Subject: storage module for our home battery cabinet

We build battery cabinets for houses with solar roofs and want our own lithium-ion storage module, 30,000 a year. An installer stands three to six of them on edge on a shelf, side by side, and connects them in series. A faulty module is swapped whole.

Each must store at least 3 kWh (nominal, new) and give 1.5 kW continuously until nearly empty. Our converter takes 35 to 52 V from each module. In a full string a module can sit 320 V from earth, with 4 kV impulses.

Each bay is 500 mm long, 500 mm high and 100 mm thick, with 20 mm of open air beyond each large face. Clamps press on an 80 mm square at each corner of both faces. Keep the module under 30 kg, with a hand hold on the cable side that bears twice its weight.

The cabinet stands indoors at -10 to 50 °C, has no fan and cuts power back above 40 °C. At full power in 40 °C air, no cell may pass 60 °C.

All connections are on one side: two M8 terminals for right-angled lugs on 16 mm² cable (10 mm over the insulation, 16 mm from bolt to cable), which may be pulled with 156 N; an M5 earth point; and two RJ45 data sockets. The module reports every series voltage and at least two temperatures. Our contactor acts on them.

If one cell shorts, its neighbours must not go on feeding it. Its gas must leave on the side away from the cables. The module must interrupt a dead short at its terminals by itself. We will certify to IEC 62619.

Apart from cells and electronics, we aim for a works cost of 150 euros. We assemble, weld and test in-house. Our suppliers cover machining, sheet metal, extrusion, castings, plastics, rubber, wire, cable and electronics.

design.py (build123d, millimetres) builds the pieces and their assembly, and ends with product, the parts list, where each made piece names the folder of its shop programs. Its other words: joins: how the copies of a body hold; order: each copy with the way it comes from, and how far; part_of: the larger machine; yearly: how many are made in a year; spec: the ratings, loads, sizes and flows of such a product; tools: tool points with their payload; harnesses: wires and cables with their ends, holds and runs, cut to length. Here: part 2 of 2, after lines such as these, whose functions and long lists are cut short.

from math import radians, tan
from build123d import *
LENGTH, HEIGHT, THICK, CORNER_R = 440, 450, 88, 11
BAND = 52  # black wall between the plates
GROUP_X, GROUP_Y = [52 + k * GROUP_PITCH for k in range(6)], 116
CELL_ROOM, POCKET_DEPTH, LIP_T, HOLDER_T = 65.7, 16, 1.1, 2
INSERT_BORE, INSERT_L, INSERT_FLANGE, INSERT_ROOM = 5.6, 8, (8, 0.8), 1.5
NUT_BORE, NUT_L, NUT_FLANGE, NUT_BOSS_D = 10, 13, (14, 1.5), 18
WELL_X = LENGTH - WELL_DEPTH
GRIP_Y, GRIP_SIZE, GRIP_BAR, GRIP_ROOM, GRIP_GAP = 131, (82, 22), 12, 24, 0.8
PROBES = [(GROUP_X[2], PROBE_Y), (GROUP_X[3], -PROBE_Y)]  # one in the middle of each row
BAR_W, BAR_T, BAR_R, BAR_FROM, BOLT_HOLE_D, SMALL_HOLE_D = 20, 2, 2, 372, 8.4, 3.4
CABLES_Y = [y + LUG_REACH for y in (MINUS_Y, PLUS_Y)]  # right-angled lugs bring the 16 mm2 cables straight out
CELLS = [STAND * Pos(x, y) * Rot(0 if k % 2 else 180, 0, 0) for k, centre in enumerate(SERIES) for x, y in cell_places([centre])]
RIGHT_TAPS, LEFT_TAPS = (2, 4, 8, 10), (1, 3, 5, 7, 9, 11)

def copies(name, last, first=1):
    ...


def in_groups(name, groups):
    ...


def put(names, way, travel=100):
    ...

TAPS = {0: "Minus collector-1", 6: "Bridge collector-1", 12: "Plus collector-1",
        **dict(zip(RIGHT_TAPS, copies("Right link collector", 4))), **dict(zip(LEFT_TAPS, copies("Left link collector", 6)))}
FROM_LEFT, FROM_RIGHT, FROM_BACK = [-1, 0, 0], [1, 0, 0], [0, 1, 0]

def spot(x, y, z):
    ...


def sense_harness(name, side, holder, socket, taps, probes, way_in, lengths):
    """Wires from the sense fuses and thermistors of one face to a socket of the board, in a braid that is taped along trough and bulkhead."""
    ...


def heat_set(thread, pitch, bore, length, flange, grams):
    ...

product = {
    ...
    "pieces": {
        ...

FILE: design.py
        "Monitor board": {"folder": "monitor_board", "material": "FR4", "finish": "green plastic"},
        "Cell": {"bought": "lithium cell 18650 3.7 V 2.6 Ah", "material": "nickel-plated steel can", "finish": "blue plastic", "grams": 47},  # its sleeve is drawn with it
        "Insulating ring": {"bought": "self-adhesive insulating ring for 18650, 17 x 11 x 0.25, on reel", "material": "vulcanised fibre", "finish": "green plastic", "grams": 0.04},
        "Sense fuse": {"bought": "axial fuse 1 A 125 V DC, breaks 300 A, 2.8 x 7, with leads", "material": "ceramic, copper leads", "finish": "green plastic", "grams": 0.2},
        "Fuse": {"bought": "bolt-tag fuse 70 A 500 V DC 20 kA, sand filled, M8 at 61", "material": "ceramic, copper tags", "finish": "white plastic", "grams": 45},
        "Thermistor": {"bought": "NTC thermistor 10k, potted probe 3 x 10 with leads", "material": "epoxy", "finish": "black plastic", "grams": 0.2},
        "Lifting label": {"bought": "self-adhesive label 44 x 20 x 0.2, printed: 27 kg, two people, hold under the lower edge", "material": "polyester film", "finish": "#f2c200 plastic", "grams": 0.25},
        "Thread insert": heat_set(4, 0.7, INSERT_BORE, INSERT_L, INSERT_FLANGE, 1.2),
        "Plate screw": {"bought": "ISO7045 M4x10"},  # with a locking patch
        "Earth screw": {"bought": "ISO7045 M5x10"},
        "Lock washer": {"bought": "spring lock washer M5, DIN 127 B, 5.1 x 9.2 x 1.2", "material": "zinc steel", "finish": "zinc steel", "grams": 0.364},
        "Holder screw": {"bought": "TAPPING 4.2x16"},
        "Bar screw": {"bought": "TAPPING 2.9x13"},
        "Board screw": {"bought": "TAPPING 2.9x9.5"},
        "Cover screw": {"bought": "TAPPING 2.9x13"},
        "Terminal bolt": {"bought": "ISO4017 M8x16"},
        "Terminal nut": heat_set(8, 1.25, NUT_BORE, NUT_L, NUT_FLANGE, 5),
        "Conical washer": {"bought": "conical washer DIN 6796 M8, 8.4 x 18 x 2", "material": "spring steel", "finish": "zinc steel", "grams": 3},
    },
    "joins": [
        *[[name, "Frame-1", "press"] for name in copies("Thread insert", 18) + copies("Terminal nut", 4)],  # knurled and melted in
        *[[f"Insulating ring-{n}", f"Cell-{n}", "glue"] for n in range(1, len(CELLS) + 1)],  # self-adhesive
        # Acrylic adhesive in every pocket; a loading grid keeps the cells upright and level until the first holder's has set
        *[[name, holder, "glue"] for holder in copies("Cell holder", 2) for name in copies("Cell", len(CELLS))],
        *[[f"Sense fuse-{tap + 1}", foil, "weld"] for tap, foil in TAPS.items()],  # laser spots: no iron comes near the live pack
        *[[foil, name, "weld"] for tap, foil in TAPS.items() for name in in_groups("Cell", (tap - 1, tap))],  # laser spots
        ["Minus collector-1", "Terminal bar-1", "weld"], ["Plus collector-1", "Terminal bar-2", "weld"],  # laser seams on three sides of each lap
        *[[f"Insulating film-{n}", f"Cooling plate-{n}", "glue"] for n in (1, 2)],  # self-adhesive
        *[[f"Thermal pad-{n + 1}", f"Insulating film-{n // 6 + 1}", "glue"] for n in range(12)],  # held by its own tack
        *[[f"Flame shield-{n + 1}", f"Insulating film-{n // 6 + 1}", "glue"] for n in range(12)],  # transfer adhesive
        ["Thermistor-1", in_groups("Cell", [8])[18], "glue"], ["Thermistor-2", in_groups("Cell", [2])[10], "glue"],
        ["Lifting label-1", "Frame-1", "glue"],  # self-adhesive
    ],
    "order": [
        {"put": ["Frame-1"]},
        put(copies("Thread insert", 9), FROM_LEFT), put(copies("Thread insert", 18, 10), FROM_RIGHT),
        put(copies("Terminal nut", 4), FROM_BACK),
        put(copies("Terminal bar", 2), FROM_RIGHT), put(["Fuse bar-1"], FROM_RIGHT), put(copies("Bar screw", 3), FROM_BACK),
        put(["Cell holder-1"], FROM_LEFT), put(copies("Holder screw", 9), FROM_LEFT),
        # Each ring is stuck on its cell before the cells are loaded
        put(in_groups("Insulating ring", range(0, 12, 2)), FROM_RIGHT),
        put(copies("Cell", len(CELLS)), FROM_RIGHT),
        put(in_groups("Insulating ring", range(1, 12, 2)), FROM_RIGHT),
        put(["Cell holder-2"], FROM_RIGHT), put(copies("Holder screw", 18, 10), FROM_RIGHT),
        put([TAPS[tap] for tap in LEFT_TAPS], FROM_LEFT), put([TAPS[tap] for tap in range(0, 13, 2)], FROM_RIGHT),
        put(copies("Sense fuse", 13)[1::2], FROM_LEFT), put(copies("Thermistor", 2), FROM_LEFT), put(copies("Sense fuse", 13)[::2], FROM_RIGHT),  # they come on the harnesses
        put(["Monitor board-1"], FROM_RIGHT), put(copies("Board screw", 4), FROM_RIGHT),
        {"group": "left plate", "steps": [{"put": ["Cooling plate-1"]}, put(["Insulating film-1"], FROM_RIGHT),
                                          put(copies("Flame shield", 6), FROM_RIGHT), put(copies("Thermal pad", 6), FROM_RIGHT)]},
        put(["@left plate"], FROM_LEFT), put(copies("Plate screw", 9), FROM_LEFT),
        {"group": "right plate", "steps": [{"put": ["Cooling plate-2"]}, put(["Insulating film-2"], FROM_LEFT),
                                           put(copies("Flame shield", 12, 7), FROM_LEFT), put(copies("Thermal pad", 12, 7), FROM_LEFT)]},
        put(["@right plate"], FROM_RIGHT), put(copies("Plate screw", 18, 10), FROM_RIGHT),
        put(["Earth strap-1"], FROM_BACK), put(copies("Lock washer", 3), FROM_BACK), put(copies("Earth screw", 3), FROM_BACK),
        put(["Fuse-1"], FROM_BACK), put(copies("Conical washer", 4), FROM_BACK), put(copies("Terminal bolt", 4), FROM_BACK),
        put(["Terminal cover-1", "Fuse cover-1"], FROM_BACK), put(copies("Cover screw", 4), FROM_BACK),
        put(["Lifting label-1"], FROM_BACK),
    ],
    "harnesses": [
        sense_harness("Right sense", 1, "Cell holder-2", "J1", range(0, 13, 2), [],
                      [(369, 92, 28), (366.5, 55, 16), (371, 20, 20)],
                      {"plug": 65, "bulkhead": 64, "tap0": 55, "tap2": 55, "tap4": 55, "tap6": 65, "tap8": 70, "tap10": 70, "tap12": 85}),
        sense_harness("Left sense", -1, "Cell holder-1", "J2", LEFT_TAPS, PROBES,
                      [(375, 122, 29), (382, 95, 24), (382, 70, 10), (366.5, 45, -12), (371, 20, -20)],
                      {"plug": 120, "bulkhead": 55, "tap1": 55, "tap3": 55, "tap5": 55, "tap7": 70, "tap9": 70, "tap11": 70,
                       "ntc1": 50, "ntc2": 38}),
    ],
    "part_of": "home battery cabinet",  # which clamps the module, and whose contactor opens on the monitor's readings
    # Current and loss are those of full power at 36 V, which the cabinet cuts back above 40 C. In a string of six the module is up to 303 V from earth
    "spec": {"size": [THICK, LENGTH, HEIGHT], "grams": 26600, "volts": 44.4, "amps": 42, "hz": 0, "watts": 1500, "ka": 2.7, "bil_kv": 4, "watts_lost": 33,
             "cooling": "AN", "ip": 20, "celsius": [-10, 50], "ambient": 50,
             "mates": [["Cell-1", "cell 18650"], ["Cell holder-1", "cell holder 18650", spot(GROUP_X[1], GROUP_Y, -CELL_ROOM / 2), FROM_RIGHT],
                       ["Terminal bar-1", "lug M8"], ["Fuse-1", "strip fuse 61"]],
             "loads": [*[{"on": bar, "newtons": 156, "way": FROM_BACK, "at": spot(WELL_X + BAR_T, y, 0)}  # a pull on each cable
                         for bar, y in zip(("Terminal bar-1", "Fuse bar-1"), CABLES_Y)],
                       {"on": "Frame-1", "newtons": 520, "way": FROM_BACK,  # twice the module's weight on the hand grip
                        "at": spot(LENGTH - GRIP_BAR, GRIP_Y, -BAND / 2)}],
             "swap": {"pull": [0, 1, 0], "grip": "Frame-1", "release": "terminal bolts and the cabinet's clamp", "live": False, "tools": True}},
}
